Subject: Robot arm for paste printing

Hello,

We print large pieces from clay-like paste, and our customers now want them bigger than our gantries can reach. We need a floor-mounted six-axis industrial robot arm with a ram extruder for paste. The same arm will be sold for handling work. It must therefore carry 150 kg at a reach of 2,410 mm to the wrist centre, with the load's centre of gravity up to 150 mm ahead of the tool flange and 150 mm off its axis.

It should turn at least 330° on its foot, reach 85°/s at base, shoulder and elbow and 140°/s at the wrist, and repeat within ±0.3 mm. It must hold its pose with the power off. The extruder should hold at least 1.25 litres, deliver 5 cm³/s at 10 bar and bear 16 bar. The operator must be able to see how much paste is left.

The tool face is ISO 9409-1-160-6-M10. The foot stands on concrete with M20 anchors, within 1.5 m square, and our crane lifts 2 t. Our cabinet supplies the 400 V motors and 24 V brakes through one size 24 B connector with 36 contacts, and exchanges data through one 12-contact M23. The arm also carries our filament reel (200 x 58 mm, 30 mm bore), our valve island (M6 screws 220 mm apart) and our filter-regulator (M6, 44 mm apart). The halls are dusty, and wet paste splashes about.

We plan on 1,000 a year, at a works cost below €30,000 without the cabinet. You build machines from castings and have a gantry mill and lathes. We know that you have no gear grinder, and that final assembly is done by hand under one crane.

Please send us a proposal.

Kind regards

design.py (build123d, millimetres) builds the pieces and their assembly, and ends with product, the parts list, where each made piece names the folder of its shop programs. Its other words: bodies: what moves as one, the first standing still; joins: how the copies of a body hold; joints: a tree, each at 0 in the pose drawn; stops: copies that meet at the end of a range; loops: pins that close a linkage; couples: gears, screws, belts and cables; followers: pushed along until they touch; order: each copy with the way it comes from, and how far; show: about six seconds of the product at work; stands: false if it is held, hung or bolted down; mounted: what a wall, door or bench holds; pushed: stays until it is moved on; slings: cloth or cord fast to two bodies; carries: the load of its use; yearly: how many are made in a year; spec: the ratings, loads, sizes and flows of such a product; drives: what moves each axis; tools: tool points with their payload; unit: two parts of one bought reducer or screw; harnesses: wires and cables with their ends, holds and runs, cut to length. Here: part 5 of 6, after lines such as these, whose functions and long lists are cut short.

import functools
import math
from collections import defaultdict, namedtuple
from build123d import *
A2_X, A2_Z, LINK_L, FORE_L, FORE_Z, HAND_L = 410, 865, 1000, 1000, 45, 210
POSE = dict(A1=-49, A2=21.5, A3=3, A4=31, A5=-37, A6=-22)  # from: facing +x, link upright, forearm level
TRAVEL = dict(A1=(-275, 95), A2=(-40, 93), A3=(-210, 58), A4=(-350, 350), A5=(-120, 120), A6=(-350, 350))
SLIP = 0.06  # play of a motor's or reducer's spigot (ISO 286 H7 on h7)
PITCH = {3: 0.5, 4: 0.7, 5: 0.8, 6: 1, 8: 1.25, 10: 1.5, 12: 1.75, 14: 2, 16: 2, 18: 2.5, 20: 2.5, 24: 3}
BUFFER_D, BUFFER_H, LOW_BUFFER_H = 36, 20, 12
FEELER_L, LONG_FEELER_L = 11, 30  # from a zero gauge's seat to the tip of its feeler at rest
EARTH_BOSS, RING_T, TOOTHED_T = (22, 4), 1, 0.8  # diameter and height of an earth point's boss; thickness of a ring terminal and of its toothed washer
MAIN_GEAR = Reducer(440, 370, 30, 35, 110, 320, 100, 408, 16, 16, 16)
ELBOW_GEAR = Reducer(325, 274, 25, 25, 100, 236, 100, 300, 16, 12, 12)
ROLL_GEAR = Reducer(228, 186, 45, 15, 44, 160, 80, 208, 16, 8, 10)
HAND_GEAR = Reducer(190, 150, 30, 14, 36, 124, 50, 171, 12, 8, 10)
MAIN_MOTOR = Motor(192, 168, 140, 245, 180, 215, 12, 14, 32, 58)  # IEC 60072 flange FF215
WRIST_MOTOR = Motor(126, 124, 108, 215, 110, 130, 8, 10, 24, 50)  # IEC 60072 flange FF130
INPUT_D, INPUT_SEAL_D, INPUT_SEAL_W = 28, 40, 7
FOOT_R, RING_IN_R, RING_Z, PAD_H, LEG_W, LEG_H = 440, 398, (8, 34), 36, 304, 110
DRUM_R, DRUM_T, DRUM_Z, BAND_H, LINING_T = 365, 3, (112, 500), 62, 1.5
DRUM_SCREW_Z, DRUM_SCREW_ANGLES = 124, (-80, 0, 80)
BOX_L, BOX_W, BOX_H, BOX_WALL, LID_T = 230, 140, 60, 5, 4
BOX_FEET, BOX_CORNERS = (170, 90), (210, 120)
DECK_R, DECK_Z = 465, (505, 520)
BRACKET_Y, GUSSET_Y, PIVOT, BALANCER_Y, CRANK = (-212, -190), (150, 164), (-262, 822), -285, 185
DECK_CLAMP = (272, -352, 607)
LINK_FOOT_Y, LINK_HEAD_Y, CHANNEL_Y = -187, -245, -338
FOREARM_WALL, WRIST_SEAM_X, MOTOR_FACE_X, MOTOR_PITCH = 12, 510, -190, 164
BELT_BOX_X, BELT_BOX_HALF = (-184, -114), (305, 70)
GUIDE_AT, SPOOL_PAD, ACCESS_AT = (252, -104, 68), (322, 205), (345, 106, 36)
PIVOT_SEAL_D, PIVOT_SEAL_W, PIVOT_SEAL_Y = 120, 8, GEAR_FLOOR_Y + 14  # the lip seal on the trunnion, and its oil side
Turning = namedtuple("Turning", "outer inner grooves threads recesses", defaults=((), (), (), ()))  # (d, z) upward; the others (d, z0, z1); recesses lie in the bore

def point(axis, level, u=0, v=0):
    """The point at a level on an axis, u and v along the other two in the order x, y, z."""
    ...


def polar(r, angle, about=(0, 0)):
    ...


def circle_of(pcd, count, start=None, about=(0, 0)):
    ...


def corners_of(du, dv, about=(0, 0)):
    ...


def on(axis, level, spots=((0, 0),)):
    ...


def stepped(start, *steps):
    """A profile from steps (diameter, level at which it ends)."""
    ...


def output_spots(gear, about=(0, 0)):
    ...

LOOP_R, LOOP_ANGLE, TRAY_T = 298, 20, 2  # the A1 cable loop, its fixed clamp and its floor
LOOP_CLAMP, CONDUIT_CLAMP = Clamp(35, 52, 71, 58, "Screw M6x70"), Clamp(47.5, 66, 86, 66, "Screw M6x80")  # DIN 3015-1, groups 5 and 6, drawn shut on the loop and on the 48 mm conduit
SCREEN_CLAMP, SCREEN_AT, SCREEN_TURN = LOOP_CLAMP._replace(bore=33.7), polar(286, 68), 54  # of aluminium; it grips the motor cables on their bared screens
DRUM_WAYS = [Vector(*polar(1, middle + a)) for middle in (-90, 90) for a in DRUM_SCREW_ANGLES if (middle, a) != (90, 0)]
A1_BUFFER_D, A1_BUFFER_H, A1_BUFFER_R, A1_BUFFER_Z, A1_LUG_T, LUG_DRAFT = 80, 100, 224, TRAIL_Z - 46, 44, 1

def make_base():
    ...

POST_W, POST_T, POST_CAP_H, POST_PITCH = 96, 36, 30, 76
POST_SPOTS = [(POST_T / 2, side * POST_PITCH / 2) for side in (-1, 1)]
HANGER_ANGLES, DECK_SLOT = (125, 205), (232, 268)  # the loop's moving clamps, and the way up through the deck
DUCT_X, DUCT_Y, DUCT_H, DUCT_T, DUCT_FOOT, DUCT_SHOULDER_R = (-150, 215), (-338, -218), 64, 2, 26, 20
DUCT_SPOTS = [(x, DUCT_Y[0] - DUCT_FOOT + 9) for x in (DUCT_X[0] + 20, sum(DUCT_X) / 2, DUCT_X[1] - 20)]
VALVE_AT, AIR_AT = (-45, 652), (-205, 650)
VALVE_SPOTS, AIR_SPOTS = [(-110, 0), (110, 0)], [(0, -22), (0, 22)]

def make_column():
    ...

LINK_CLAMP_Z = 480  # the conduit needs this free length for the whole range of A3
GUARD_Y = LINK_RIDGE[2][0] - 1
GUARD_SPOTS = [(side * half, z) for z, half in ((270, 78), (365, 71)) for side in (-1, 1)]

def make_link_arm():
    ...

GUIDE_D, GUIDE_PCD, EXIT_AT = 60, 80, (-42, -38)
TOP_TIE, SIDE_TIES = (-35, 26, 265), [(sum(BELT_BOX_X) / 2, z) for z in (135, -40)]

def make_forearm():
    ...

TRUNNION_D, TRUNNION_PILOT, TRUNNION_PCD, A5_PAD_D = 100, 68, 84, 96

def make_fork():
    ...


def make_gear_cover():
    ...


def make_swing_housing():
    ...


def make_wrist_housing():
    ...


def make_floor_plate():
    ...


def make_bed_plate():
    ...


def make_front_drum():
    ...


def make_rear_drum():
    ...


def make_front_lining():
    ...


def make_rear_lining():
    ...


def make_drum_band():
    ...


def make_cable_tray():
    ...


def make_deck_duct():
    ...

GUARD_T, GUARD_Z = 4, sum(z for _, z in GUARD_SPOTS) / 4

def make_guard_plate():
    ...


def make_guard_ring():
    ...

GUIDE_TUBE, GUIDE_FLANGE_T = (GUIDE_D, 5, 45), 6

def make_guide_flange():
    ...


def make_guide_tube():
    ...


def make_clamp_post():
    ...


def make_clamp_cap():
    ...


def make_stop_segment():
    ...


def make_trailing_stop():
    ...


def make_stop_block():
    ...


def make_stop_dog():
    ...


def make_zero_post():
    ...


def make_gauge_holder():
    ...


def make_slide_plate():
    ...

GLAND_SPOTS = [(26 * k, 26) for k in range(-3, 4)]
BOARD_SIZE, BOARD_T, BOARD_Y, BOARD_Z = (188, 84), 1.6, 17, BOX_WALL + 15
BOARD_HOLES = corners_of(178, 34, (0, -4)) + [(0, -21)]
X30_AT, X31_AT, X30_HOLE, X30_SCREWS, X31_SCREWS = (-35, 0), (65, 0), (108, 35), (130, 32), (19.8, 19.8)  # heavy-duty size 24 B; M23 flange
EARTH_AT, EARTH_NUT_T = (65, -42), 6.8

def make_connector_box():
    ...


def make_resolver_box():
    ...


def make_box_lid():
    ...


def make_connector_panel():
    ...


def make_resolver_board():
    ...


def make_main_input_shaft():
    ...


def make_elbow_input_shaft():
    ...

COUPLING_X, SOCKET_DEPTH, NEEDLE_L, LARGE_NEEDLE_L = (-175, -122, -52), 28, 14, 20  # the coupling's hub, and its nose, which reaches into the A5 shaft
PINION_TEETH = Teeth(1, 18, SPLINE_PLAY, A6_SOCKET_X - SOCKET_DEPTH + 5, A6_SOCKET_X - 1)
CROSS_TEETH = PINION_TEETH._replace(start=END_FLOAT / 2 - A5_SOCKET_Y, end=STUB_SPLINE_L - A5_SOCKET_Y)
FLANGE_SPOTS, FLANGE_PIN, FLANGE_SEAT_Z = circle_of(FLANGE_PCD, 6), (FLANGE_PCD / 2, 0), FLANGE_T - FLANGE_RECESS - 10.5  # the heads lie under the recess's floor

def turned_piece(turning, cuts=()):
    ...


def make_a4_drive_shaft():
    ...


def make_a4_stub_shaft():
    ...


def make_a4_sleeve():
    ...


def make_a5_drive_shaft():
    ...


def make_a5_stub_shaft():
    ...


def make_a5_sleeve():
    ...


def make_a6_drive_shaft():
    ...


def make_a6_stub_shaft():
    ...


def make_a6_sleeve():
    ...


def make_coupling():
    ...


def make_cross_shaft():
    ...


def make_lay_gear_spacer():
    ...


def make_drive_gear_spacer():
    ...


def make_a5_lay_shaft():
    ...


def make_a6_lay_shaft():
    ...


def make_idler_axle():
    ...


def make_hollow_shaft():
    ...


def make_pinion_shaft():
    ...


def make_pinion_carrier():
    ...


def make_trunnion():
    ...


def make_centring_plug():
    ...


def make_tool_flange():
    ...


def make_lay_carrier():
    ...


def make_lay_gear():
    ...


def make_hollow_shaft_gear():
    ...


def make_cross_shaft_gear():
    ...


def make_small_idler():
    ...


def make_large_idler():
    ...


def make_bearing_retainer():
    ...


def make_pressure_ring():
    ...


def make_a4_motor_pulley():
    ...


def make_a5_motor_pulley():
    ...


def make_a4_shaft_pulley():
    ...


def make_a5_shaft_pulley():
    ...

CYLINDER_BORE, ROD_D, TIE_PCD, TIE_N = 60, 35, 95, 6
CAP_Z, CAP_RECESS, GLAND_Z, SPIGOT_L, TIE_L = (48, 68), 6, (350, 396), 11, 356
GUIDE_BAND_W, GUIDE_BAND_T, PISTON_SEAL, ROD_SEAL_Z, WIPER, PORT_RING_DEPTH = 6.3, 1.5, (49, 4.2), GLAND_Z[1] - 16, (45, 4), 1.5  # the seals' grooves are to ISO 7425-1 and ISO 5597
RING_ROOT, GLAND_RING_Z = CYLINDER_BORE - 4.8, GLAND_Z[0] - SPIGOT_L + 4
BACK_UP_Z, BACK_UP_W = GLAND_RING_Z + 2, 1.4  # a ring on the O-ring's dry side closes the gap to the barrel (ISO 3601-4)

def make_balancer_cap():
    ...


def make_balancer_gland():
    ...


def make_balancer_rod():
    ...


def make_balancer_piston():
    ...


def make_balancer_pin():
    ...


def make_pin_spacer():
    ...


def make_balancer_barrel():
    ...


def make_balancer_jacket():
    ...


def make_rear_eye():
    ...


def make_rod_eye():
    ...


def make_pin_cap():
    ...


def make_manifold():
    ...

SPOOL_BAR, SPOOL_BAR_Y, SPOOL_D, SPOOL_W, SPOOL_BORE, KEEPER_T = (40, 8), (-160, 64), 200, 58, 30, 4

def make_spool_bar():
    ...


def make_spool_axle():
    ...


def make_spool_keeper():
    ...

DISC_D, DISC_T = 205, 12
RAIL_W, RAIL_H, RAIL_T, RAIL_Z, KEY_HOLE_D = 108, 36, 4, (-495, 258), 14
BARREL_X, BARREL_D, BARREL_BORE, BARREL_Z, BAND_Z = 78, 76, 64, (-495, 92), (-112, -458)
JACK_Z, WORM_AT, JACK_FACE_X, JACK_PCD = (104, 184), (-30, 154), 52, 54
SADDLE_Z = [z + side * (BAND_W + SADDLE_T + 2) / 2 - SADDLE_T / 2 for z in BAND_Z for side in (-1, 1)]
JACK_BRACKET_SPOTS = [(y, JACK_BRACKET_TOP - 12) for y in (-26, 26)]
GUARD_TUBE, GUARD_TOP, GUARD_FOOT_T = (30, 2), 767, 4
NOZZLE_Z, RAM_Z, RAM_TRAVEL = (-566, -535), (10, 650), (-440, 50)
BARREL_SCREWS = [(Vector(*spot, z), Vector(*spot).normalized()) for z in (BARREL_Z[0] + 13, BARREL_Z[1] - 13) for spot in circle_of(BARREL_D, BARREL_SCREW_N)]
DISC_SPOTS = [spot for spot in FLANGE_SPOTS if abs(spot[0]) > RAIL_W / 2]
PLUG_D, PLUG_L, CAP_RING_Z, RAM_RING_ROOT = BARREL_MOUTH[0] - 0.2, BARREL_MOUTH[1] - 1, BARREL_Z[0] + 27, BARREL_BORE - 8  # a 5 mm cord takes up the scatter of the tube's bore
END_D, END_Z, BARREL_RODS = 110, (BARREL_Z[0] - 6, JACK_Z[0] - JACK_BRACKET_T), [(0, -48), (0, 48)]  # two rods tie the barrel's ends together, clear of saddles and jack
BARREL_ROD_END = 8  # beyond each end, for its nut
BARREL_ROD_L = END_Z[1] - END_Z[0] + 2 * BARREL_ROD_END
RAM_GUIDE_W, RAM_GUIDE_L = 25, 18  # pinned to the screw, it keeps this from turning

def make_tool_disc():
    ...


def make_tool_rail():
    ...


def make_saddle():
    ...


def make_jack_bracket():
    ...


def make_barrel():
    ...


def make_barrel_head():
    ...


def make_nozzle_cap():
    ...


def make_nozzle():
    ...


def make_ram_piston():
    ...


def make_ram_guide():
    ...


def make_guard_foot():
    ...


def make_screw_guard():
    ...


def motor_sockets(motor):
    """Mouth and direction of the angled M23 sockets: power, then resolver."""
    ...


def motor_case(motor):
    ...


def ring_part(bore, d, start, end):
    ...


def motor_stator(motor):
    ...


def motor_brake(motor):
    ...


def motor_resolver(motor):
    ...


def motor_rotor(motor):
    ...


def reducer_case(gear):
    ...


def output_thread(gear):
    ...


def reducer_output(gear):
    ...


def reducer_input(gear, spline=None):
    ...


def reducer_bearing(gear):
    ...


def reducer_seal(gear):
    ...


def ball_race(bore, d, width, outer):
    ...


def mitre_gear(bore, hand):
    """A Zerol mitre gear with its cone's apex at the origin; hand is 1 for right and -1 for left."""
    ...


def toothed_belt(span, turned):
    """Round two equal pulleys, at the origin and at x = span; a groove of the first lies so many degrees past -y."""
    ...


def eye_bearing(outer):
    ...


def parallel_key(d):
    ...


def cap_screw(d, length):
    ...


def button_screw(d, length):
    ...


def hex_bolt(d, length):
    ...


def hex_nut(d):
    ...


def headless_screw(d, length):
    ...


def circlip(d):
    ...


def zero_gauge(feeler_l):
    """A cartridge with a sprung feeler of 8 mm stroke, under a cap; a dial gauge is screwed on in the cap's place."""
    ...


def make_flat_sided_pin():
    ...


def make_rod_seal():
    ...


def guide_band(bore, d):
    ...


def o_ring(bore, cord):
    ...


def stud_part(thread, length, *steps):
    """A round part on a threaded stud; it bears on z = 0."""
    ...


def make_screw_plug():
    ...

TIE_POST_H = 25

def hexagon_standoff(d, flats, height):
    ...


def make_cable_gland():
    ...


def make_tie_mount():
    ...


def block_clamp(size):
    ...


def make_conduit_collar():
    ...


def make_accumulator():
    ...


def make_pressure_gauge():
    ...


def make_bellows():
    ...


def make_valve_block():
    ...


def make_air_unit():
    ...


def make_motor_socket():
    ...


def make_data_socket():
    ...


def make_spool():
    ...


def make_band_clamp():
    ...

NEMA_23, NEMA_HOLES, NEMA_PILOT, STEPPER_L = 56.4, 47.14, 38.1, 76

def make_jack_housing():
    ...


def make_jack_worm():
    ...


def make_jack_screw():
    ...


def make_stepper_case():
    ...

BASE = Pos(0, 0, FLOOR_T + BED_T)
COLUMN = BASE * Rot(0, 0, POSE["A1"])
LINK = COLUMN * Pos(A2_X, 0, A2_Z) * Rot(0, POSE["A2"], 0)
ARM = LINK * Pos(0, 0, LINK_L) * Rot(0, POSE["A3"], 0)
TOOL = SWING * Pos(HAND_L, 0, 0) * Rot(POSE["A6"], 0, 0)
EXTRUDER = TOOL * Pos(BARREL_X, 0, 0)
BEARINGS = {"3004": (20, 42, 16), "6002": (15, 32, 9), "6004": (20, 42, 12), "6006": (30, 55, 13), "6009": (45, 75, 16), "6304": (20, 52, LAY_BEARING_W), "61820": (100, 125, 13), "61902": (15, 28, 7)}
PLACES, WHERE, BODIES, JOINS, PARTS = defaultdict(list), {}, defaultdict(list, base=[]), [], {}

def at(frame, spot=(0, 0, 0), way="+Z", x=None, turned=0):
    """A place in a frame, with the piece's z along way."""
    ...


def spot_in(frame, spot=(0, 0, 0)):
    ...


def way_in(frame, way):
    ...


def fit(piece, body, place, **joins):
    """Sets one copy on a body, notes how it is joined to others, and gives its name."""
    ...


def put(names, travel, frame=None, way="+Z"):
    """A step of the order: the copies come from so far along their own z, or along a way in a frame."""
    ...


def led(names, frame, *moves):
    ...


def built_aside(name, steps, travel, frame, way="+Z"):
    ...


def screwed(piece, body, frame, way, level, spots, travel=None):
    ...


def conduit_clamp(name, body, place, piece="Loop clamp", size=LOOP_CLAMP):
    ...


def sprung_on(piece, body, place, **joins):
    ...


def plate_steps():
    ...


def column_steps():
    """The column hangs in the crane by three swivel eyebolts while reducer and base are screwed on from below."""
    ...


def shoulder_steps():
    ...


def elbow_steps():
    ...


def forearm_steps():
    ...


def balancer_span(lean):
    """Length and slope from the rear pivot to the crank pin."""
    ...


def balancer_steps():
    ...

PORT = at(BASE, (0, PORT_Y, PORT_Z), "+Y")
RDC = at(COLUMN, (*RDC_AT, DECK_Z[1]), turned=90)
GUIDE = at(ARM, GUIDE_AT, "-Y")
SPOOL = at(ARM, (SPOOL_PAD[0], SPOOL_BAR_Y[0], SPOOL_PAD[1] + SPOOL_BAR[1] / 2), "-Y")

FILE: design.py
def fitting_steps():
    """What holds and ends the harness, and the parts on the column's bracket."""
    valves, air = (at(COLUMN, point("Y", BRACKET_Y[0], *spot), "-Y") for spot in (VALVE_AT, AIR_AT))
    board = RDC * Pos(0, BOARD_Y, 0)
    flange = fit("Guide flange", "forearm", GUIDE)
    return [*conduit_clamp("link clamp", "link arm", at(LINK, (0, CHANNEL_Y, LINK_CLAMP_Z), "-Y"), "Conduit clamp", CONDUIT_CLAMP),
            *built_aside("guide tube", [put(flange, 20), put(fit("Guide tube", "forearm", GUIDE * Pos(0, 0, GUIDE_FLANGE_T), weld=flange), 20)], 30, GUIDE),
            screwed("Screw M6x16", "forearm", GUIDE, "+Z", GUIDE_FLANGE_T, circle_of(GUIDE_PCD, 4)),
            put(fit("Conduit collar", "forearm", GUIDE * Pos(0, 0, GUIDE_FLANGE_T + GUIDE_TUBE[2]), clamp="Guide tube-1"), 30),
            put(fit("Cable bush", "forearm", ARM * Pos(*EXIT_AT, TOP_TIE[2] - 18), press="Forearm-1"), 40),
            put(fit("Tie post", "forearm", at(ARM, TOP_TIE)), 15), put(fit("Tie mount", "forearm", at(ARM, TOP_TIE, turned=90) * Pos(0, 0, TIE_POST_H)), 15),
            put([fit("Tie mount", "forearm", at(ARM, spot, "+Y", "+Z")) for spot in on("Y", BELT_BOX_HALF[1], SIDE_TIES)], 15),
            put(fit("Resolver box", "column", RDC), 40), screwed("Screw M6x16", "column", RDC, "+Z", BOX_WALL, corners_of(*BOX_FEET)),
            screwed("Cable gland", "column", RDC, "-Y", 2 - BOX_W / 2, GLAND_SPOTS, 15), screwed("Standoff", "column", board, "+Z", BOX_WALL, BOARD_HOLES, 70),
            put(fit("Resolver board", "column", board * Pos(0, 0, BOARD_Z)), 60), screwed("Screw M3x8", "column", board, "+Z", BOARD_Z + BOARD_T, BOARD_HOLES, 60),
            put(fit("Connector box", "base", PORT), 40), screwed("Screw M6x16", "base", PORT, "+Z", BOX_WALL, corners_of(*BOX_FEET), 80),
            put(fit("Valve block", "column", valves), 150), screwed("Screw M6x16", "column", valves, "+Z", 6, VALVE_SPOTS),
            put(fit("Air unit", "column", air), 150), screwed("Screw M6x16", "column", air, "+Z", 4, AIR_SPOTS)]


def panel_steps():
    """The harness comes with its inserts crimped and tested; they clip into the sockets' frames before the panel is screwed shut."""
    panel = PORT * Pos(0, 0, BOX_H)
    sockets = [put(fit("Connector panel", "base", panel), 30)]
    for piece, spot, screw, level, screws in (("Motor socket", X30_AT, "Screw M4x12", 5, X30_SCREWS), ("Data socket", X31_AT, "Screw M3x8", 3, X31_SCREWS)):
        place = panel * Pos(*spot, LID_T)
        sockets += [put(fit(piece, "base", place), 20), screwed(screw, "base", place, "+Z", level, corners_of(*screws))]
    stack = (("Toothed washer", 0), ("Nut M8", TOOTHED_T), ("Washer M8", TOOTHED_T + EARTH_NUT_T), ("Nut M8", TOOTHED_T + EARTH_NUT_T + 1.6))
    stud = screwed("Bolt M8x35", "base", panel, "-Z", -EARTH_NUT_T - RING_T, [EARTH_AT])  # for the site's earth conductor; the panel is bare round it, and the base's lead lies under its head
    PARTS["earth stud"], = stud["put"]
    sockets += [*built_aside("earth stud", [stud, screwed("Nut M8", "base", panel, "+Z", -EARTH_NUT_T, [EARTH_AT], 36)], -30, panel),
                *[screwed(piece, "base", panel, "+Z", LID_T + level, [EARTH_AT], 28) for piece, level in stack]]
    return [*built_aside("connector panel", sockets, 40, panel), screwed("Button screw M5x12", "base", panel, "+Z", LID_T, corners_of(*BOX_CORNERS))]


def cover_steps():
    guard, lid = at(LINK, (0, GUARD_Y, GUARD_Z), "-Y"), RDC * Pos(0, 0, BOX_H)
    plate = fit("Guard plate", "link arm", guard)
    cap = at(COLUMN, Vector(DECK_CLAMP) - Vector(0, 0, POST_CAP_H / 2), turned=180)
    steps = [put(fit("Clamp cap", "column", cap), 40, way="+X"), screwed("Screw M8x55", "column", cap, "+X", POST_T, [(v, POST_CAP_H / 2) for _, v in POST_SPOTS]),
             put(fit("Access cap", "forearm", at(ARM, ACCESS_AT, "+Y"), press="Forearm-1"), 30),
             put(fit("Box lid", "column", lid), 30), screwed("Button screw M5x12", "column", lid, "+Z", LID_T, corners_of(*BOX_CORNERS)),
             put(fit("Deck duct", "column", COLUMN * Pos(0, 0, DECK_Z[1])), 150, way="-Y"), screwed("Button screw M6x12", "column", COLUMN, "+Z", DECK_Z[1] + DUCT_T, DUCT_SPOTS),
             *built_aside("guard plate", [put(plate, 20), put(fit("Guard ring", "link arm", guard * Pos(0, 0, GUARD_T), weld=plate), 20)], 30, guard),
             screwed("Bolt M8x16", "link arm", LINK, "-Y", GUARD_Y - GUARD_T, GUARD_SPOTS)]
    for piece, way, turned in (("Front drum", "-Y", 0), ("Rear drum", "+Y", 180)):
        half = fit(piece, "base", BASE)
        steps += built_aside(piece.lower(), [put(half, 50), put(fit("Drum band", "base", at(BASE, turned=turned), weld=half), 80),  # spot welds, not a seam
                                             put(fit(piece.replace("drum", "lining"), "base", BASE), 400)], 500, BASE, way)
    return steps + [put(fit("Button screw M6x12", "base", at(BASE, way * DRUM_R + Vector(0, 0, DRUM_SCREW_Z), way)), 14) for way in DRUM_WAYS]


def spool_steps():
    place = ARM * Pos(SPOOL_PAD[0], 0, SPOOL_PAD[1])
    bar, keeper = fit("Spool bar", "forearm", place), SPOOL * Pos(0, 0, SPOOL_W + 9)
    return [*built_aside("spool holder", [put(bar, 20), put(fit("Spool axle", "forearm", SPOOL, weld=bar), 20)], 30, place),
            screwed("Bolt M10x25", "forearm", place, "+Z", SPOOL_BAR[1], [(0, -45), (0, 45)]), put(fit("Filament spool", "spool", SPOOL * Pos(0, 0, 8.5)), 80),
            put(fit("Spool keeper", "forearm", keeper), 20), screwed("Screw M6x16", "forearm", keeper, "+Z", KEEPER_T, [(0, 0)])]


STEPPER = at(EXTRUDER, point("X", JACK_FACE_X, *WORM_AT), "-X", "+Z")


def extruder_steps():
    face = at(TOOL, way="+X")
    jack = [fit("Jack housing", "flange", EXTRUDER), fit("Jack wheel", "jack wheel", EXTRUDER * Pos(0, 0, WORM_AT[1])), fit("Jack worm", "jack worm", STEPPER), fit("Jack screw", "ram", EXTRUDER)]
    stepper = [fit("Stepper case", "flange", STEPPER), fit("Stepper shaft", "jack worm", STEPPER, press=jack[2])]
    foot, plate, barrel = fit("Guard foot", "flange", EXTRUDER * Pos(0, 0, JACK_Z[1])), fit("Tool disc", "flange", face), fit("Barrel", "flange", EXTRUDER)
    rail = fit("Tool rail", "flange", TOOL * Pos(DISC_T, 0, 0), weld=plate)
    bench = [put(jack, 50), put(stepper, -30), screwed("Screw M4x12", "flange", STEPPER, "-Z", -5, corners_of(NEMA_HOLES, NEMA_HOLES)),
             put(fit("Ram guide", "ram", EXTRUDER * Pos(0, 0, RAM_Z[1] - RAM_GUIDE_L)), 25),
             put(fit("Dowel 5x24", "ram", at(EXTRUDER, (-12, 0, RAM_Z[1] - RAM_GUIDE_L / 2), "+X"), press=jack[3]), 30),
             *built_aside("screw guard", [put(foot, 20), put(fit("Screw guard", "flange", EXTRUDER, weld=foot), 20)], 520, EXTRUDER),
             screwed("Button screw M5x12", "flange", EXTRUDER, "+Z", JACK_Z[1] + GUARD_FOOT_T, circle_of(JACK_PCD, 4, 0)),
             *[put(fit(piece, "flange", EXTRUDER), -120) for piece in ("Jack bracket", "Barrel head")], screwed("Screw M5x40", "flange", EXTRUDER, "-Z", BARREL_Z[1] - PLUG_L, circle_of(JACK_PCD, 4, 0)),
             put(fit("Ram piston", "ram", EXTRUDER * Pos(0, 0, RAM_Z[0])), -20), sprung_on("O-ring 55x5", "ram", EXTRUDER * Pos(0, 0, RAM_Z[0] - 20), press="Ram piston-1"),
             put(barrel, -130), *[put(fit("Band clamp", "flange", EXTRUDER * Pos(0, 0, z), clamp=barrel), BARREL_Z[0] - z - 20) for z in BAND_Z],
             *built_aside("nozzle cap", [put(fit("Nozzle cap", "flange", EXTRUDER), 30), sprung_on("O-ring 55x5", "flange", EXTRUDER * Pos(0, 0, CAP_RING_Z), press="Nozzle cap-1")], -30, EXTRUDER),
             put(fit("Nozzle", "flange", EXTRUDER), -20),
             *[put(fit("Button screw M5x10", "flange", at(EXTRUDER, spot, way)), 12) for spot, way in BARREL_SCREWS],
             screwed("Barrel rod", "flange", EXTRUDER, "-Z", END_Z[0] - BARREL_ROD_END, BARREL_RODS, BARREL_ROD_L),
             screwed("Nut M6", "flange", EXTRUDER, "-Z", END_Z[0], BARREL_RODS, 12),
             *[led(fit("Nut M6", "flange", at(EXTRUDER, (*spot, END_Z[1]))), EXTRUDER, (0, 0, 12), (0, 4 * spot[1], 0)) for spot in BARREL_RODS],  # from the side, under the worm's housing
             *built_aside("tool bracket", [put(plate, 20), put(rail, 20, way="+X"), put([fit("Saddle", "flange", EXTRUDER * Pos(0, 0, z), weld=rail) for z in SADDLE_Z], 50, way="+X")], 60, TOOL, "-X"),
             screwed("Screw M6x12", "flange", TOOL, "-X", DISC_T, JACK_BRACKET_SPOTS), screwed("Bolt M8x16", "flange", TOOL, "-X", DISC_T, [(0, z) for z in BAND_Z])]
    return [put(fit("Dowel 10x20", "flange", face * Pos(*FLANGE_PIN, -11), press="Tool flange-1"), 20), *built_aside("extruder", bench, 50, face), screwed("Screw M10x35", "flange", face, "+Z", DISC_T, DISC_SPOTS)]


ORDER = [*plate_steps(), *column_steps(), *shoulder_steps(), *elbow_steps(), *forearm_steps(), *balancer_steps(), *fitting_steps(), *panel_steps(), *cover_steps(), *spool_steps(), *extruder_steps()]


# ======== Wiring ========
# Rails, all from the control cabinet, which is left out:
#   six inverter outputs 3 x 400 V on X30: 13 A to each of A1 to A3 (4 mm2), 6 A to each of A4 to A6 (1.5 mm2), with earth and screen
#   brake supply 24 V on X30: 1 A to each main brake, 0.7 A to each wrist brake, in the motor cables; the stop circuit cuts inverters and brakes
#   logic supply 24 V, 0.2 A on X31 to J7 of the resolver board, with two RS-422 pairs; the board makes 12 V and 3.3 V
# Inputs: resolver and winding sensor of A1 to A6 reach J1 to J6 of the board by a screened cable of four pairs each; the glands bond the screens to the box.
# Earth: 10 mm2 from the stud beside X30 to the base, then 4 mm2 from casting to casting up to the forearm, each ring on a screw and bare face of its own; each motor also has its cable's earth core.
# Screens: those of the motor cables are bared in the screen clamp, which bonds them to the base, and so to the frame of X30 and the cabinet's cable; at the motors they end in the plugs' shells.
# The extruder's stepper, 2 x 2.8 A, has its own lead to a driver on the floor; it ends where it leaves the tool
DATA_NETS = ["+24V", "GND", "TX_P", "TX_N", "RX_P", "RX_N"]
PAIR_COLOURS = ["white", "brown", "green", "yellow", "grey", "pink", "blue", "red"]
TIE_H = 10


def resolver_nets(axis):
    return ["EXC", "GND", f"SIN{axis}+", f"SIN{axis}-", f"COS{axis}+", f"COS{axis}-", f"TEMP{axis}", "GND"]


def motor_cable(axis):
    size, d, amps, brake = (4, 12.5, 13, 1) if axis <= 3 else (1.5, 9.5, 6, 0.7)
    cores = [(f"U{axis}", "black", amps), (f"V{axis}", "brown", amps), ("PE", "green-yellow", 0), (f"BRAKE{axis}+", "red 0.5 mm2", brake), (f"BRAKE{axis}-", "blue 0.5 mm2", brake), (f"W{axis}", "grey", amps)]
    return {"kind": f"4x{size} + 2x0.5 screened robot cable 600 V", "d": d, "from": "X30", "to": f"XM{axis}",
            "cores": [[net, str(6 * axis - 6 + pin), str(pin), colour, load] for pin, (net, colour, load) in enumerate(cores, 1)]}


def signal_cable(start, end, nets):
    return {"kind": f"{len(nets)}x0.14 screened twisted-pair robot cable", "d": 5.8, "from": start, "to": end,
            "cores": [[net, str(pin), str(pin), colour, 0.2] for pin, (net, colour) in enumerate(zip(nets, PAIR_COLOURS), 1)]}


def motor_plugs(axis):
    case = PARTS[f"A{axis} motor"][0]
    sockets = motor_sockets(MAIN_MOTOR if axis <= 3 else WRIST_MOTOR)
    return {f"{name}{axis}": {"on": case, "by": plug, "at": spot_in(WHERE[case], mouth), "out": way_in(WHERE[case], way), "keyed": "label and cut length"}
            for (name, plug), (mouth, way) in zip((("XM", "M23 6"), ("XP", "M23 12")), sockets)}


def panel_socket(copy, plug, **more):
    return {"on": "Connector panel-1", "drawn": copy, "by": plug, "at": spot_in(WHERE[copy], (0, 0, -8)), "out": way_in(WHERE[copy], "-Z"), "fitted_in_place": True, **more}


def earth_ring(body, number, out):
    casting, frame, spot, way = PARTS[body + " earth"][number]
    return {"on": casting, "by": "ring M8", "at": spot_in(frame, spot), "out": way_in(frame, out), "row": way_in(frame, way)}


def held(copy, spot, way):
    return {"by": copy, "at": spot_in(WHERE[copy], spot), "along": way_in(WHERE[copy], way)}


def tied(number, bundle):
    place = WHERE[f"Tie mount-{number}"]
    return {"tie": f"Tie mount-{number}", "at": spot_in(place, (0, 0, TIE_H + bundle / 2)), "along": way_in(place, "+X")}


def run(start, length, end, frame=None, *spots, cover=None):
    via = [start, length, *[spot_in(frame, spot) for spot in spots], end]
    return {"via": via, "cover": cover} if cover else via


def in_drum(angle, z, r=LOOP_R):
    return (*polar(r, angle), z)


CONDUIT, LOOP_Z, LOOP_TURN = "conduit 36", (LEG_H + TRAY_T + LOOP_CLAMP.height / 2, DECK_Z[0] - LOOP_CLAMP.height / 2), -62  # the conduit is deeply corrugated: 36 inside, 48 outside
LOOP_WAY = [*[in_drum(a, LOOP_Z[0]) for a in (-5, -35, LOOP_TURN)], in_drum(LOOP_TURN - 22, LOOP_Z[0] + 48), in_drum(LOOP_TURN - 31, sum(LOOP_Z) / 2),
            in_drum(LOOP_TURN - 22, LOOP_Z[1] - 48), *[in_drum(a, LOOP_Z[1]) for a in (LOOP_TURN, -30, 5, 40)]]
GLAND_LEADS = [112, 128, 150, 174, 199, 225, 250]
HARNESSES = [{
    "name": "Cable set", "after": "Air unit-1",
    "ends": {"X30": panel_socket("Motor socket-1", "heavy-duty 36", amps=25), "X31": panel_socket("Data socket-1", "M23 12"),
             **{name: plug for axis in range(1, 7) for name, plug in motor_plugs(axis).items()},
             **{f"J{k}": {"board": "Resolver board-1", "ref": f"J{k}", "fitted_in_place": True, "keyed": "each lies behind its own gland"} for k in range(1, 8)},
             "PE base": earth_ring("base", 0, "+Y"), "PE column in": earth_ring("column", 0, "-X"), "PE column out": earth_ring("column", 1, "-X"),
             "PE link in": earth_ring("link arm", 0, "-Z"), "PE link out": earth_ring("link arm", 1, "+Z"), "PE forearm": earth_ring("forearm", 0, "-Y")},
    "holds": {**{name: held(PARTS[name], (0, 0, LOOP_CLAMP.height / 2), "+Y") for name in ("screen clamp", "base clamp", "loop clamp", "slot clamp")},
              "link clamp": held(PARTS["link clamp"], (0, 0, CONDUIT_CLAMP.height / 2), "+Y"),
              "duct tie": tied(1, 28), "hub tie": tied(2, 27), "gusset tie": tied(3, 16), "top tie": tied(4, 29), "upper tie": tied(5, 19), "lower tie": tied(6, 14),
              "comb": {"body": "column", "at": spot_in(COLUMN, (-178, -115, 547)), "along": way_in(COLUMN, (-0.6, 0.8, 0))},
              "fan": {"body": "forearm", "at": spot_in(ARM, (-95, 100, 245)), "along": way_in(ARM, (-0.75, 0.2, -0.63))},
              "deck clamp": held("Clamp cap-1", (0, 0, POST_CAP_H / 2), "+Z"), "guide tube": held("Conduit collar-1", (0, 0, 7), "+Z"),
              **{f"gland {k}": held(f"Cable gland-{k}", (0, 0, 8), "+Z") for k in range(1, 8)}},
    "runs": [run("X30", 255, "screen clamp", BASE, (0, 335, 185), cover="ties"), run("X31", 235, "screen clamp", BASE, (45, 360, 200), (25, 325, 180)), run("screen clamp", 250, "base clamp", cover="ties"),
             run("PE base", 195, "screen clamp", BASE, (15, 300, 130)), run("duct tie", 130, "PE column in"), run("duct tie", 195, "PE column out"),
             run("link clamp", 148, "PE link in"), run("link clamp", 148, "PE link out"), run("top tie", 135, "PE forearm", ARM, (-14, -40, 298)),
             run("base clamp", 1650, "loop clamp", BASE, *LOOP_WAY, cover="spiral"),
             run("loop clamp", 418, "slot clamp", COLUMN, in_drum(sum(HANGER_ANGLES) / 2, LOOP_Z[1]), cover="spiral"),
             run("slot clamp", 482, "duct tie", COLUMN, in_drum(DECK_SLOT[0], 480), in_drum(sum(DECK_SLOT) / 2, 512), in_drum(DECK_SLOT[1], 542), cover="ties"),
             run("duct tie", 198, "deck clamp", COLUMN, (230, -338, 540)),
             run("duct tie", 298, "hub tie", COLUMN, (45, -275, 548), (0, -200, 548), cover="ties"),
             run("hub tie", 290, "XM1", COLUMN, (-180, -128, 625)), run("hub tie", 355, "XP1", COLUMN, (-195, -115, 650)),
             run("hub tie", 405, "gusset tie", COLUMN, (-160, -80, 560), (-150, 50, 550)),
             run("gusset tie", 520, "XM2", COLUMN, (60, 125, 590), (135, 110, 640), (270, 200, 690)), run("gusset tie", 560, "XP2", COLUMN, (60, 130, 580), (135, 115, 622), (280, 240, 675)),
             run("hub tie", 92, "comb"), *[run("comb", length, f"gland {k}") for k, length in enumerate(GLAND_LEADS, 1)],
             *[run(f"gland {k}", 48.5, f"J{k}") for k in range(1, 8)],
             run("deck clamp", 792, "link clamp", LINK, (-10, -410, -50), (0, -385, 300), cover=CONDUIT),
             # held fast at both ends
             run("link clamp", 978, "guide tube", LINK, (0, -395, 700), (30, -480, 880), (130, -520, 1000), (235, -430, 1050), (253, -300, 1055), cover=CONDUIT),
             run("guide tube", 567, "top tie", ARM, (252, -110, 70), (228, -58, 112), (140, -40, 165), (30, -40, 190), (-38, -42, 235), (-42, -39, 275), (-38, -14, 305), cover="sleeve"),
             run("top tie", 130, "fan", cover="sleeve"), run("fan", 176, "XM4"), run("fan", 210, "XP4"),
             run("fan", 335, "XM3", ARM, (-190, 150, 150), (-178, 225, 78)), run("fan", 380, "XP3", ARM, (-195, 170, 145), (-180, 272, 66)),
             run("fan", 132, "upper tie"), run("upper tie", 175, "XM6"), run("upper tie", 182, "XP6"),
             run("upper tie", 177, "lower tie"), run("lower tie", 165, "XM5"), run("lower tie", 176, "XP5")],
    "wires": [["PE", f"PE {start}.1", f"PE {end}.1", "4 mm2 flex green-yellow"] for start, end in (("base", "column in"), ("column out", "link in"), ("link out", "forearm"))],
    "cables": [*[motor_cable(axis) for axis in range(1, 7)], *[signal_cable(f"J{axis}", f"XP{axis}", resolver_nets(axis)) for axis in range(1, 7)], signal_cable("X31", "J7", DATA_NETS)]},
    {"name": "Earth lead", "after": "Air unit-1",
     "ends": {"stud": {"on": PARTS["earth stud"], "by": "ring M8", "at": spot_in(PORT, (*EARTH_AT, BOX_H - EARTH_NUT_T)), "out": way_in(PORT, "-X"), "row": way_in(PORT, "-Z")}, "base": earth_ring("base", 1, "+Y")},
     "runs": [run("stud", 330, "base", BASE, (15, 385, 232), (-30, 335, 222), (-75, 295, 160))],
     "wires": [["PE", "stud.1", "base.1", "10 mm2 flex green-yellow"]]},
    {"name": "Extruder lead",
     "ends": {"stepper": {"on": "Stepper case-1", "by": "lead", "at": spot_in(STEPPER, (NEMA_23 / 2 + 7, 0, 9 - STEPPER_L)), "out": way_in(STEPPER, "+X")},
              "driver": {"by": "open", "body": "flange", "at": spot_in(TOOL, (DISC_T - 4, -30, -215)), "out": way_in(TOOL, "+Z")}},
     "holds": {name: {"by": "tape", "on": "Tool rail-1", "at": spot_in(TOOL, (DISC_T + RAIL_H / 2, -RAIL_W / 2 - 3.2, z)), "along": way_in(TOOL, "+Z")} for name, z in (("high", 120), ("low", -120))},
     "runs": [run("stepper", 270, "high", TOOL, (160, -50, 225), (70, -66, 210)), run("high", 241, "low"), run("low", 108, "driver", TOOL, (8, -58, -165))],
     "cables": [{"kind": "4x0.5 flex cable", "d": 6, "from": "stepper", "to": "driver",
                 "cores": [[net, str(pin), str(pin), colour, 2.8] for pin, (net, colour) in enumerate((("A+", "black"), ("A-", "green"), ("B+", "red"), ("B-", "blue")), 1)]}]}]


def copies(piece, shape):
    return [place * shape for place in PLACES[piece]]


if __name__ == "__main__":
    assembly = Compound(children=[
        *copies("Floor plate", make_floor_plate()),  # Floor plate
        *copies("Bed plate", make_bed_plate()),  # Bed plate
        *copies("Base", make_base()),  # Base
        *copies("Cable tray", make_cable_tray()),  # Cable tray
        *copies("Front drum", make_front_drum()),  # Front drum
        *copies("Rear drum", make_rear_drum()),  # Rear drum
        *copies("Drum band", make_drum_band()),  # Drum band
        *copies("Front lining", make_front_lining()),  # Front lining
        *copies("Rear lining", make_rear_lining()),  # Rear lining
        *copies("Column", make_column()),  # Column
        *copies("Stop segment", make_stop_segment()),  # Stop segment
        *copies("Trailing stop", make_trailing_stop()),  # Trailing stop
        *copies("Stop block", make_stop_block()),  # Stop block
        *copies("Stop dog", make_stop_dog()),  # Stop dog
        *copies("Zero post", make_zero_post()),  # Zero post
        *copies("Gauge holder", make_gauge_holder()),  # Gauge holder
        *copies("Clamp post", make_clamp_post()),  # Clamp post
        *copies("Clamp cap", make_clamp_cap()),  # Clamp cap
        *copies("Deck duct", make_deck_duct()),  # Deck duct
        *copies("Main input shaft", make_main_input_shaft()),  # Main input shaft
        *copies("Elbow input shaft", make_elbow_input_shaft()),  # Elbow input shaft
        *copies("Link arm", make_link_arm()),  # Link arm
        *copies("Guard plate", make_guard_plate()),  # Guard plate
        *copies("Guard ring", make_guard_ring()),  # Guard ring
        *copies("Forearm", make_forearm()),  # Forearm
        *copies("Guide flange", make_guide_flange()),  # Guide flange
        *copies("Guide tube", make_guide_tube()),  # Guide tube
        *copies("Wrist housing", make_wrist_housing()),  # Wrist housing
        *copies("Fork", make_fork()),  # Fork
        *copies("Gear cover", make_gear_cover()),  # Gear cover
        *copies("Swing housing", make_swing_housing()),  # Swing housing
        *copies("A4 drive shaft", make_a4_drive_shaft()),  # A4 drive shaft
        *copies("A5 drive shaft", make_a5_drive_shaft()),  # A5 drive shaft
        *copies("A6 drive shaft", make_a6_drive_shaft()),  # A6 drive shaft
        *copies("A4 stub shaft", make_a4_stub_shaft()),  # A4 stub shaft
        *copies("A5 stub shaft", make_a5_stub_shaft()),  # A5 stub shaft
        *copies("A6 stub shaft", make_a6_stub_shaft()),  # A6 stub shaft
        *copies("A4 sleeve", make_a4_sleeve()),  # A4 sleeve
        *copies("A5 sleeve", make_a5_sleeve()),  # A5 sleeve
        *copies("A6 sleeve", make_a6_sleeve()),  # A6 sleeve
        *copies("Cross shaft", make_cross_shaft()),  # Cross shaft
        *copies("A5 lay shaft", make_a5_lay_shaft()),  # A5 lay shaft
        *copies("A6 lay shaft", make_a6_lay_shaft()),  # A6 lay shaft
        *copies("Hollow shaft", make_hollow_shaft()),  # Hollow shaft
        *copies("Pinion shaft", make_pinion_shaft()),  # Pinion shaft
        *copies("Coupling", make_coupling()),  # Coupling
        *copies("A4 motor pulley", make_a4_motor_pulley()),  # A4 motor pulley
        *copies("A5 motor pulley", make_a5_motor_pulley()),  # A5 motor pulley
        *copies("A4 shaft pulley", make_a4_shaft_pulley()),  # A4 shaft pulley

        *copies("A5 shaft pulley", make_a5_shaft_pulley()),  # A5 shaft pulley
        *copies("Lay gear", make_lay_gear()),  # Lay gear
        *copies("Hollow shaft gear", make_hollow_shaft_gear()),  # Hollow shaft gear
        *copies("Cross shaft gear", make_cross_shaft_gear()),  # Cross shaft gear
        *copies("Small idler", make_small_idler()),  # Small idler
        *copies("Large idler", make_large_idler()),  # Large idler
        *copies("Idler axle", make_idler_axle()),  # Idler axle
        *copies("Lay carrier", make_lay_carrier()),  # Lay carrier
        *copies("Slide plate", make_slide_plate()),  # Slide plate
        *copies("Bearing retainer", make_bearing_retainer()),  # Bearing retainer
        *copies("Trunnion", make_trunnion()),  # Trunnion
        *copies("Centring plug", make_centring_plug()),  # Centring plug
        *copies("Pressure ring", make_pressure_ring()),  # Pressure ring
        *copies("Tool flange", make_tool_flange()),  # Tool flange
        *copies("Balancer cap", make_balancer_cap()),  # Balancer cap
        *copies("Rear eye", make_rear_eye()),  # Rear eye
        *copies("Balancer barrel", make_balancer_barrel()),  # Balancer barrel
        *copies("Balancer jacket", make_balancer_jacket()),  # Balancer jacket
        *copies("Balancer gland", make_balancer_gland()),  # Balancer gland
        *copies("Balancer rod", make_balancer_rod()),  # Balancer rod
        *copies("Balancer piston", make_balancer_piston()),  # Balancer piston
        *copies("Rod eye", make_rod_eye()),  # Rod eye
        *copies("Manifold", make_manifold()),  # Manifold
        *copies("Balancer pin", make_balancer_pin()),  # Balancer pin
        *copies("Pin spacer", make_pin_spacer()),  # Pin spacer
        *copies("Pivot cap", make_pin_cap()),  # Pivot cap
        *copies("Crank cap", make_pin_cap()),  # Crank cap
        *copies("Connector box", make_connector_box()),  # Connector box
        *copies("Connector panel", make_connector_panel()),  # Connector panel
        *copies("Resolver box", make_resolver_box()),  # Resolver box
        *copies("Box lid", make_box_lid()),  # Box lid
        *copies("Resolver board", make_resolver_board()),  # Resolver board
        *copies("Spool bar", make_spool_bar()),  # Spool bar
        *copies("Spool axle", make_spool_axle()),  # Spool axle
        *copies("Spool keeper", make_spool_keeper()),  # Spool keeper
        *copies("Tool disc", make_tool_disc()),  # Tool disc
        *copies("Tool rail", make_tool_rail()),  # Tool rail
        *copies("Saddle", make_saddle()),  # Saddle
        *copies("Jack bracket", make_jack_bracket()),  # Jack bracket
        *copies("Barrel", make_barrel()),  # Barrel
        *copies("Barrel head", make_barrel_head()),  # Barrel head
        *copies("Nozzle cap", make_nozzle_cap()),  # Nozzle cap
        *copies("Nozzle", make_nozzle()),  # Nozzle
        *copies("Ram piston", make_ram_piston()),  # Ram piston
        *copies("Ram guide", make_ram_guide()),  # Ram guide
        *copies("Guard foot", make_guard_foot()),  # Guard foot
        *copies("Screw guard", make_screw_guard()),  # Screw guard
        *copies("Lay gear spacer", make_lay_gear_spacer()),  # Lay gear spacer
        *copies("Drive gear spacer", make_drive_gear_spacer()),  # Drive gear spacer
        *copies("Pinion carrier", make_pinion_carrier()),  # Pinion carrier
        *copies("Main motor case", motor_case(MAIN_MOTOR)),  # Main motor case
        *copies("Main motor stator", motor_stator(MAIN_MOTOR)),  # Main motor stator
        *copies("Main motor brake", motor_brake(MAIN_MOTOR)),  # Main motor brake
        *copies("Main motor resolver", motor_resolver(MAIN_MOTOR)),  # Main motor resolver
        *copies("Main motor rotor", motor_rotor(MAIN_MOTOR)),  # Main motor rotor
        *copies("Wrist motor case", motor_case(WRIST_MOTOR)),  # Wrist motor case
        *copies("Wrist motor stator", motor_stator(WRIST_MOTOR)),  # Wrist motor stator
        *copies("Wrist motor brake", motor_brake(WRIST_MOTOR)),  # Wrist motor brake
        *copies("Wrist motor resolver", motor_resolver(WRIST_MOTOR)),  # Wrist motor resolver
        *copies("Wrist motor rotor", motor_rotor(WRIST_MOTOR)),  # Wrist motor rotor
        *copies("Main reducer case", reducer_case(MAIN_GEAR)),  # Main reducer case
        *copies("Main reducer output", reducer_output(MAIN_GEAR)),  # Main reducer output
        *copies("Main reducer input", reducer_input(MAIN_GEAR)),  # Main reducer input
        *copies("Main reducer bearing", reducer_bearing(MAIN_GEAR)),  # Main reducer bearing
        *copies("Main reducer seal", reducer_seal(MAIN_GEAR)),  # Main reducer seal
        *copies("Elbow reducer case", reducer_case(ELBOW_GEAR)),  # Elbow reducer case
        *copies("Elbow reducer output", reducer_output(ELBOW_GEAR)),  # Elbow reducer output
        *copies("Elbow reducer input", reducer_input(ELBOW_GEAR)),  # Elbow reducer input
        *copies("Elbow reducer bearing", reducer_bearing(ELBOW_GEAR)),  # Elbow reducer bearing
        *copies("Elbow reducer seal", reducer_seal(ELBOW_GEAR)),  # Elbow reducer seal
        *copies("A4 reducer case", reducer_case(ROLL_GEAR)),  # A4 reducer case
        *copies("A4 reducer output", reducer_output(ROLL_GEAR)),  # A4 reducer output
        *copies("A4 reducer input", reducer_input(ROLL_GEAR)),  # A4 reducer input
        *copies("A4 reducer bearing", reducer_bearing(ROLL_GEAR)),  # A4 reducer bearing
        *copies("A4 reducer seal", reducer_seal(ROLL_GEAR)),  # A4 reducer seal
        *copies("A5 reducer case", reducer_case(HAND_GEAR)),  # A5 reducer case
        *copies("A5 reducer output", reducer_output(HAND_GEAR)),  # A5 reducer output
        *copies("A5 reducer input", reducer_input(HAND_GEAR, CROSS_TEETH)),  # A5 reducer input
        *copies("A5 reducer bearing", reducer_bearing(HAND_GEAR)),  # A5 reducer bearing
        *copies("A5 reducer seal", reducer_seal(HAND_GEAR)),  # A5 reducer seal
        *copies("A6 reducer case", reducer_case(HAND_GEAR)),  # A6 reducer case
        *copies("A6 reducer output", reducer_output(HAND_GEAR)),  # A6 reducer output
        *copies("A6 reducer input", reducer_input(HAND_GEAR, PINION_TEETH)),  # A6 reducer input
        *copies("A6 reducer bearing", reducer_bearing(HAND_GEAR)),  # A6 reducer bearing
        *copies("A6 reducer seal", reducer_seal(HAND_GEAR)),  # A6 reducer seal
        *copies("Bearing 6002 inner ring", ball_race(*BEARINGS["6002"], outer=False)),  # Bearing 6002 inner ring
        *copies("Bearing 6002 outer ring", ball_race(*BEARINGS["6002"], outer=True)),  # Bearing 6002 outer ring
        *copies("Bearing 6304 inner ring", ball_race(*BEARINGS["6304"], outer=False)),  # Bearing 6304 inner ring
        *copies("Bearing 6304 outer ring", ball_race(*BEARINGS["6304"], outer=True)),  # Bearing 6304 outer ring
        *copies("Bearing 3004 inner ring", ball_race(*BEARINGS["3004"], outer=False)),  # Bearing 3004 inner ring
        *copies("Bearing 3004 outer ring", ball_race(*BEARINGS["3004"], outer=True)),  # Bearing 3004 outer ring
        *copies("Bearing 6004 inner ring", ball_race(*BEARINGS["6004"], outer=False)),  # Bearing 6004 inner ring
        *copies("Bearing 6004 outer ring", ball_race(*BEARINGS["6004"], outer=True)),  # Bearing 6004 outer ring
        *copies("Bearing 6006 inner ring", ball_race(*BEARINGS["6006"], outer=False)),  # Bearing 6006 inner ring
        *copies("Bearing 6006 outer ring", ball_race(*BEARINGS["6006"], outer=True)),  # Bearing 6006 outer ring
        *copies("Bearing 6009 inner ring", ball_race(*BEARINGS["6009"], outer=False)),  # Bearing 6009 inner ring
        *copies("Bearing 6009 outer ring", ball_race(*BEARINGS["6009"], outer=True)),  # Bearing 6009 outer ring
        *copies("Bearing 61820 inner ring", ball_race(*BEARINGS["61820"], outer=False)),  # Bearing 61820 inner ring
        *copies("Bearing 61820 outer ring", ball_race(*BEARINGS["61820"], outer=True)),  # Bearing 61820 outer ring
        *copies("Bearing 61902 inner ring", ball_race(*BEARINGS["61902"], outer=False)),  # Bearing 61902 inner ring
        *copies("Bearing 61902 outer ring", ball_race(*BEARINGS["61902"], outer=True)),  # Bearing 61902 outer ring
        *copies("Needle bearing", ring_part(15.04, 21.04, 0, NEEDLE_L)),  # Needle bearing
        *copies("Large needle bearing", ring_part(30.04, 37.04, 0, LARGE_NEEDLE_L)),  # Large needle bearing
        *copies("Input seal", ring_part(INPUT_D, INPUT_SEAL_D, 0, INPUT_SEAL_W)),  # Input seal
        *copies("A4 shaft seal", ring_part(50, 65, 0, 8)),  # A4 shaft seal
        *copies("A5 shaft seal", ring_part(30, 37.08, 0, 4)),  # A5 shaft seal
        *copies("A6 shaft seal", ring_part(15, 21.08, 0, 3)),  # A6 shaft seal
        *copies("Pivot seal", ring_part(TRUNNION_D, PIVOT_SEAL_D, 0, PIVOT_SEAL_W)),  # Pivot seal
        *copies("Circlip 15", circlip(15)),  # Circlip 15
        *copies("Circlip 20", circlip(20)),  # Circlip 20
        *copies("Circlip 45", circlip(45)),  # Circlip 45
        *copies("Circlip 55", circlip(55)),  # Circlip 55
        *copies("Gear shim", ring_part(20.05, 28, 0, 1)),  # Gear shim
        *copies("Support washer", ring_part(20.05, 28, 0, 2)),  # Support washer
        *copies("Grease plug", headless_screw(10, 8)),  # Grease plug
        *copies("Oil plug", headless_screw(10, 8)),  # Oil plug
        *copies("Fill coupling", stud_part(16, 12, (22, 8), (16, 34))),  # Fill coupling
        *copies("Bursting plug", stud_part(16, 12, (24, 8))),  # Bursting plug
        *copies("Bonded seal", ring_part(16, 24, 0, 1.5)),  # Bonded seal
        *copies("Conduit collar", make_conduit_collar()),  # Conduit collar
        *copies("Cable bush", ring_part(36, 41, 0, 26)),  # Cable bush
        *copies("Mitre gear bore 15", mitre_gear(15, 1)),  # Mitre gear bore 15
        *copies("Left mitre gear bore 15", mitre_gear(15, -1)),  # Left mitre gear bore 15
        *copies("Mitre gear bore 30", mitre_gear(30, -1)),  # Mitre gear bore 30
        *copies("Forearm belt", toothed_belt(MOTOR_PITCH, POSE["A4"])),  # Forearm belt
        *copies("Key 5x5x16", parallel_key(15)),  # Key 5x5x16
        *copies("Key 6x6x16", parallel_key(20)),  # Key 6x6x16
        *copies("Key 8x5x16", parallel_key(30)),  # Key 8x5x16
        *copies("Bearing cap", stud_part(32, 8, (40, 6))),  # Bearing cap
        *copies("Inspection plug", stud_part(32.08, 8, (40, 3))),  # Inspection plug
        *copies("Vent plug", stud_part(16, 10, (20, 3))),  # Vent plug
        *copies("Access cap", stud_part(80.08, 8, (96, 5))),  # Access cap
        *copies("Buffer", stud_part(8, 10, (BUFFER_D, BUFFER_H))),  # Buffer
        *copies("Low buffer", stud_part(8, 10, (BUFFER_D, LOW_BUFFER_H))),  # Low buffer
        *copies("Large buffer", stud_part(12, 20, (A1_BUFFER_D, A1_BUFFER_H))),  # Large buffer
        *copies("Zero gauge", zero_gauge(FEELER_L)),  # Zero gauge
        *copies("Long zero gauge", zero_gauge(LONG_FEELER_L)),  # Long zero gauge
        *copies("Screw plug", make_screw_plug()),  # Screw plug
        *copies("Eye bearing ball", eye_bearing(outer=False)),  # Eye bearing ball
        *copies("Eye bearing ring", eye_bearing(outer=True)),  # Eye bearing ring
        *copies("Rod seal", make_rod_seal()),  # Rod seal
        *copies("Rod wiper", ring_part(ROD_D - 0.4, WIPER[0], 0, WIPER[1])),  # Rod wiper
        *copies("Piston seal", ring_part(PISTON_SEAL[0], CYLINDER_BORE + 1, -2, 2)),  # Piston seal
        *copies("Piston guide band", guide_band(CYLINDER_BORE - 2 * GUIDE_BAND_T, CYLINDER_BORE - SLIP)),  # Piston guide band
        *copies("Rod guide band", guide_band(ROD_D + SLIP, ROD_D + 2 * GUIDE_BAND_T)),  # Rod guide band
        *copies("Back-up ring", ring_part(RING_ROOT, CYLINDER_BORE, 0, BACK_UP_W)),  # Back-up ring
        *copies("Accumulator", make_accumulator()),  # Accumulator
        *copies("Pressure gauge", make_pressure_gauge()),  # Pressure gauge
        *copies("Bellows", make_bellows()),  # Bellows
        *copies("Loop clamp", block_clamp(LOOP_CLAMP)),  # Loop clamp
        *copies("Screen clamp", block_clamp(SCREEN_CLAMP)),  # Screen clamp
        *copies("Tie post", hexagon_standoff(6, 10, TIE_POST_H)),  # Tie post
        *copies("Conduit clamp", block_clamp(CONDUIT_CLAMP)),  # Conduit clamp
        *copies("Tie mount", make_tie_mount()),  # Tie mount
        *copies("Cable gland", make_cable_gland()),  # Cable gland
        *copies("Standoff", hexagon_standoff(3, 5.5, BOARD_Z - BOX_WALL)),  # Standoff
        *copies("Motor socket", make_motor_socket()),  # Motor socket
        *copies("Data socket", make_data_socket()),  # Data socket
        *copies("Valve block", make_valve_block()),  # Valve block
        *copies("Air unit", make_air_unit()),  # Air unit
        *copies("Filament spool", make_spool()),  # Filament spool
        *copies("Band clamp", make_band_clamp()),  # Band clamp
        *copies("Jack housing", make_jack_housing()),  # Jack housing
        *copies("Jack wheel", ring_part(16.1, 44, -14, 14)),  # Jack wheel
        *copies("Jack worm", make_jack_worm()),  # Jack worm
        *copies("Jack screw", make_jack_screw()),  # Jack screw
        *copies("Stepper case", make_stepper_case()),  # Stepper case
        *copies("Stepper shaft", ring_part(0, 6.35, -59.8, 21)),  # Stepper shaft
        *copies("O-ring 55x3", o_ring(55, 3)),  # O-ring 55x3
        *copies("O-ring 55x5", o_ring(55, 5)),  # O-ring 55x5
        *copies("Tie rod", ring_part(0, 10, -TIE_L, 0)),  # Tie rod
        *copies("Barrel rod", ring_part(0, 6, -BARREL_ROD_L, 0)),  # Barrel rod
        *copies("Nut M10", hex_nut(10)),  # Nut M10
        *copies("Nut M8", hex_nut(8)),  # Nut M8
        *copies("Nut M6", hex_nut(6)),  # Nut M6
        *copies("Blanking screw", headless_screw(8, 10)),  # Blanking screw
        *copies("O-ring 7x2", o_ring(7, 2)),  # O-ring 7x2
        *copies("O-ring 24x2", o_ring(24, 2)),  # O-ring 24x2
        *copies("Washer M16", ring_part(17, 30, 0, 3)),  # Washer M16
        *copies("Dowel 5x24", turned_piece(Turning(stepped(0, (5, 24))))),  # Dowel 5x24
        *copies("Washer M8", ring_part(8.4, 16, 0, 1.6)),  # Washer M8
        *copies("Toothed washer", ring_part(8.4, 15, 0, TOOTHED_T)),  # Toothed washer
        *copies("Washer M10", ring_part(10.5, 20, 0, 2)),  # Washer M10
        *copies("Washer M24", ring_part(25, 44, 0, 4)),  # Washer M24
        *copies("Dowel 20x50", turned_piece(Turning(stepped(0, (20, 50))))),  # Dowel 20x50
        *copies("Flat-sided pin", make_flat_sided_pin()),  # Flat-sided pin
        *copies("Dowel 10x20", turned_piece(Turning(stepped(0, (10, 20))))),  # Dowel 10x20
        *copies("Screw M3x8", cap_screw(3, 8)),  # Screw M3x8
        *copies("Screw M4x12", cap_screw(4, 12)),  # Screw M4x12
        *copies("Screw M5x16", cap_screw(5, 16)),  # Screw M5x16
        *copies("Screw M5x30", cap_screw(5, 30)),  # Screw M5x30
        *copies("Screw M5x40", cap_screw(5, 40)),  # Screw M5x40
        *copies("Screw M5x50", cap_screw(5, 50)),  # Screw M5x50
        *copies("Screw M6x12", cap_screw(6, 12)),  # Screw M6x12
        *copies("Screw M6x16", cap_screw(6, 16)),  # Screw M6x16
        *copies("Screw M6x20", cap_screw(6, 20)),  # Screw M6x20
        *copies("Screw M6x30", cap_screw(6, 30)),  # Screw M6x30
        *copies("Screw M6x70", cap_screw(6, 70)),  # Screw M6x70
        *copies("Screw M6x80", cap_screw(6, 80)),  # Screw M6x80
        *copies("Screw M8x16", cap_screw(8, 16)),  # Screw M8x16
        *copies("Screw M8x18", cap_screw(8, 18)),  # Screw M8x18
        *copies("Screw M8x25", cap_screw(8, 25)),  # Screw M8x25
        *copies("Screw M8x30", cap_screw(8, 30)),  # Screw M8x30
        *copies("Screw M8x55", cap_screw(8, 55)),  # Screw M8x55
        *copies("Screw M10x25", cap_screw(10, 25)),  # Screw M10x25
        *copies("Screw M10x35", cap_screw(10, 35)),  # Screw M10x35
        *copies("Screw M10x40", cap_screw(10, 40)),  # Screw M10x40
        *copies("Screw M10x50", cap_screw(10, 50)),  # Screw M10x50
        *copies("Screw M10x110", cap_screw(10, 110)),  # Screw M10x110
        *copies("Screw M12x35", cap_screw(12, 35)),  # Screw M12x35
        *copies("Screw M12x50", cap_screw(12, 50)),  # Screw M12x50
        *copies("Screw M12x75", cap_screw(12, 75)),  # Screw M12x75
        *copies("Screw M16x60", cap_screw(16, 60)),  # Screw M16x60
        *copies("Screw M16x65", cap_screw(16, 65)),  # Screw M16x65
        *copies("Button screw M5x10", button_screw(5, 10)),  # Button screw M5x10
        *copies("Button screw M5x12", button_screw(5, 12)),  # Button screw M5x12
        *copies("Button screw M6x12", button_screw(6, 12)),  # Button screw M6x12
        *copies("Bolt M8x16", hex_bolt(8, 16)),  # Bolt M8x16
        *copies("Bolt M8x35", hex_bolt(8, 35)),  # Bolt M8x35
        *copies("Bolt M10x25", hex_bolt(10, 25)),  # Bolt M10x25
        *copies("Bolt M12x150", hex_bolt(12, 150)),  # Bolt M12x150
        *copies("Bolt M16x50", hex_bolt(16, 50)),  # Bolt M16x50
        *copies("Bolt M24x65", hex_bolt(24, 65)),  # Bolt M24x65
    ])


# ======== Product ========
ORANGE, BLACK, GREY = "#e07a26 paint", "#1b1d21 paint", "#8f9094 paint"
IRON, CAST_ALLOY, ALLOY, HARD_ALLOY = "ductile iron", "aluminium A356", "aluminium 6061-T6", "aluminium 7075-T6"
MILD, WELDABLE, SHEET, TEMPERED, SHAFTING = "mild steel S235", "structural steel S355", "steel DC01", "alloy steel 42CrMo4", "hardened shaft steel"
GALVANISED, SHEET_ALLOY, PROFILE_ALLOY, POM, CLEAR_PLASTIC = "galvanised steel DX51D", "aluminium 5052-H32", "aluminium 6063-T6", "acetal (POM)", "PC"
CASE_STEEL, HARD_PLATE = "case-hardening steel 16MnCr5", "wear steel 450 HB"
RATIO = dict(A1=185, A2=185, A3=185, A4=115, A5=115, A6=79)
JACK_RATIO, JACK_LEAD = 6, 4  # the stepper stalls at about 5 kN, 16 bar in the barrel
UNITS = {"Main motor": "AC servo motor 400 V 6.6 kW, 21 N m and 13 A at 3000 rpm, 63 N m peak, with 24 V brake and resolver",
         "Wrist motor": "AC servo motor 400 V 2.8 kW, 9 N m and 6 A at 3000 rpm, 27 N m peak, with 24 V brake and resolver",
         "Main reducer": "cycloidal reducer 185:1, size 440, 8800 N m, with main bearings and seal",
         "Elbow reducer": "cycloidal reducer 185:1, size 325, 3700 N m, with main bearings and seal",
         "A4 reducer": "hollow cycloidal reducer 115:1, size 228, 890 N m, with main bearings and seal",
         "A5 reducer": "cycloidal reducer 115:1, size 190, 800 N m, with main bearings and seal",
         "A6 reducer": "cycloidal reducer 79:1, size 190, 800 N m, with main bearings and seal",
         "Eye bearing": "sealed maintenance-free spherical plain bearing GE 40 UK-2RS, 40 x 62 x 28",
         "Jack": "worm gearbox 6:1 with travelling lead screw Tr16x4, 5 kN",
         "Stepper": "NEMA stepper motor 23, 56 x 76, 1.9 N m, 2.8 A"}


def made(folder, material, finish, **more):
    return {"folder": folder, "material": material, "finish": finish, **more}


def bought(name, finish, grams, material="steel", **more):
    return {"bought": name, "finish": finish, "material": material, "grams": grams, **more}


def ball_bearing(size, grams):
    return bought("sealed ball bearing {}, {} x {} x {}, clearance C3".format(size, *BEARINGS[size]), "steel", grams)


def thread(male, d, start, end, fine=0):
    return {"male": male, "d": d, "pitch": fine or PITCH[d], "from": list(start), "to": list(end)}


def stud(d, length, fine=0):
    return [thread(True, d, (0, 0, 0), (0, 0, -length), fine)]


def tapped(d, mouth, floor, spots, axis="Z"):
    return [thread(False, d, point(axis, mouth, *spot), point(axis, floor, *spot)) for spot in spots]


def output_threads(gear):
    return tapped(gear.out_screw, gear.height, gear.height - output_thread(gear), output_spots(gear))


JACK_THREADS = (tapped(4, JACK_FACE_X, JACK_FACE_X - 8, corners_of(NEMA_HOLES, NEMA_HOLES, WORM_AT), "X")
                + tapped(5, JACK_Z[0], JACK_Z[0] + 12, circle_of(JACK_PCD, 4, 0)) + tapped(5, JACK_Z[1], JACK_Z[1] - 12, circle_of(JACK_PCD, 4, 0)))


def joint(name, standing, moving, frame, way, spot=(0, 0, 0), kind="hinge", **more):
    return {"name": name, "type": kind, "on": standing, "moves": moving, "at": spot_in(frame, spot), "axis": way_in(frame, way), **more}


def axis(name, standing, moving, frame, way, spot):
    return joint(name, standing, moving, frame, way, spot, range=[end - POSE[name] for end in TRAVEL[name]])


def spindle(body, standing, frame, way="+Z", spot=(0, 0, 0)):
    return joint(body, standing, body, frame, way, spot)


def drive(name, rated, peak, **more):
    return {"joint": name, "by": PARTS[name + " motor"], "rated": rated, "peak": peak, "speed": 3000 * 6 // RATIO[name], "brake": True, **more}


def spur_train(gears):
    """The couples along a row of gears (body, copy, teeth)."""
    return [{"follows": b[0], "drive": a[0], "ratio": -a[2] / b[2], "between": [b[1], a[1]]} for a, b in zip(gears, gears[1:])]


def reaching(heading, reach, height):
    """The move that holds the barrel upright, facing the base's front, with the nozzle at this place."""
    nozzle = Vector(*polar(reach, heading)) + Vector(0, HAND_L + BARREL_X)
    a1, out, up = math.degrees(math.atan2(nozzle.Y, nozzle.X)), nozzle.length - A2_X, height - NOZZLE_Z[0] - A2_Z
    span, fore = math.hypot(out, up), math.hypot(FORE_L, FORE_Z)
    a2 = 90 - math.degrees(math.atan2(up, out) + math.acos((LINK_L ** 2 + span ** 2 - fore ** 2) / (2 * LINK_L * span)))
    elbow = polar(LINK_L, 90 - a2)
    pitch = math.degrees(math.atan2(elbow[1] - up, out - elbow[0]) + math.atan2(FORE_Z, FORE_L))
    hand = (Rot(0, 0, a1) * Rot(0, pitch, 0)).inverse() * Rot(0, 0, -90)
    x, y, z = (way_in(hand, way) for way in ("+X", "+Y", "+Z"))
    wrist = [math.degrees(a) for a in (math.atan2(-x[1], x[2]), -math.acos(x[0]), math.atan2(-y[0], -z[0]))]
    return {name: round(value - POSE[name], 1) for name, value in zip(POSE, (a1, a2, pitch - a2, *wrist))}


SPANS = [balancer_span(lean) for lean in range(TRAVEL["A2"][0], TRAVEL["A2"][1] + 1)]
BEAD = [(-112, 1900), (-101, 2150), (-79, 2150), (-68, 1900), (-90, 1700), (-112, 1900)]  # one printed layer: heading and reach

product = {
    "name": "Six-axis industrial robot, 150 kg, with paste extruder",
    "yearly": 1000,
    "pieces": {
        "Floor plate": made("floor_plate", MILD, "#8a8d90 paint"),
        "Bed plate": made("bed_plate", MILD, "#8a8d90 paint"),
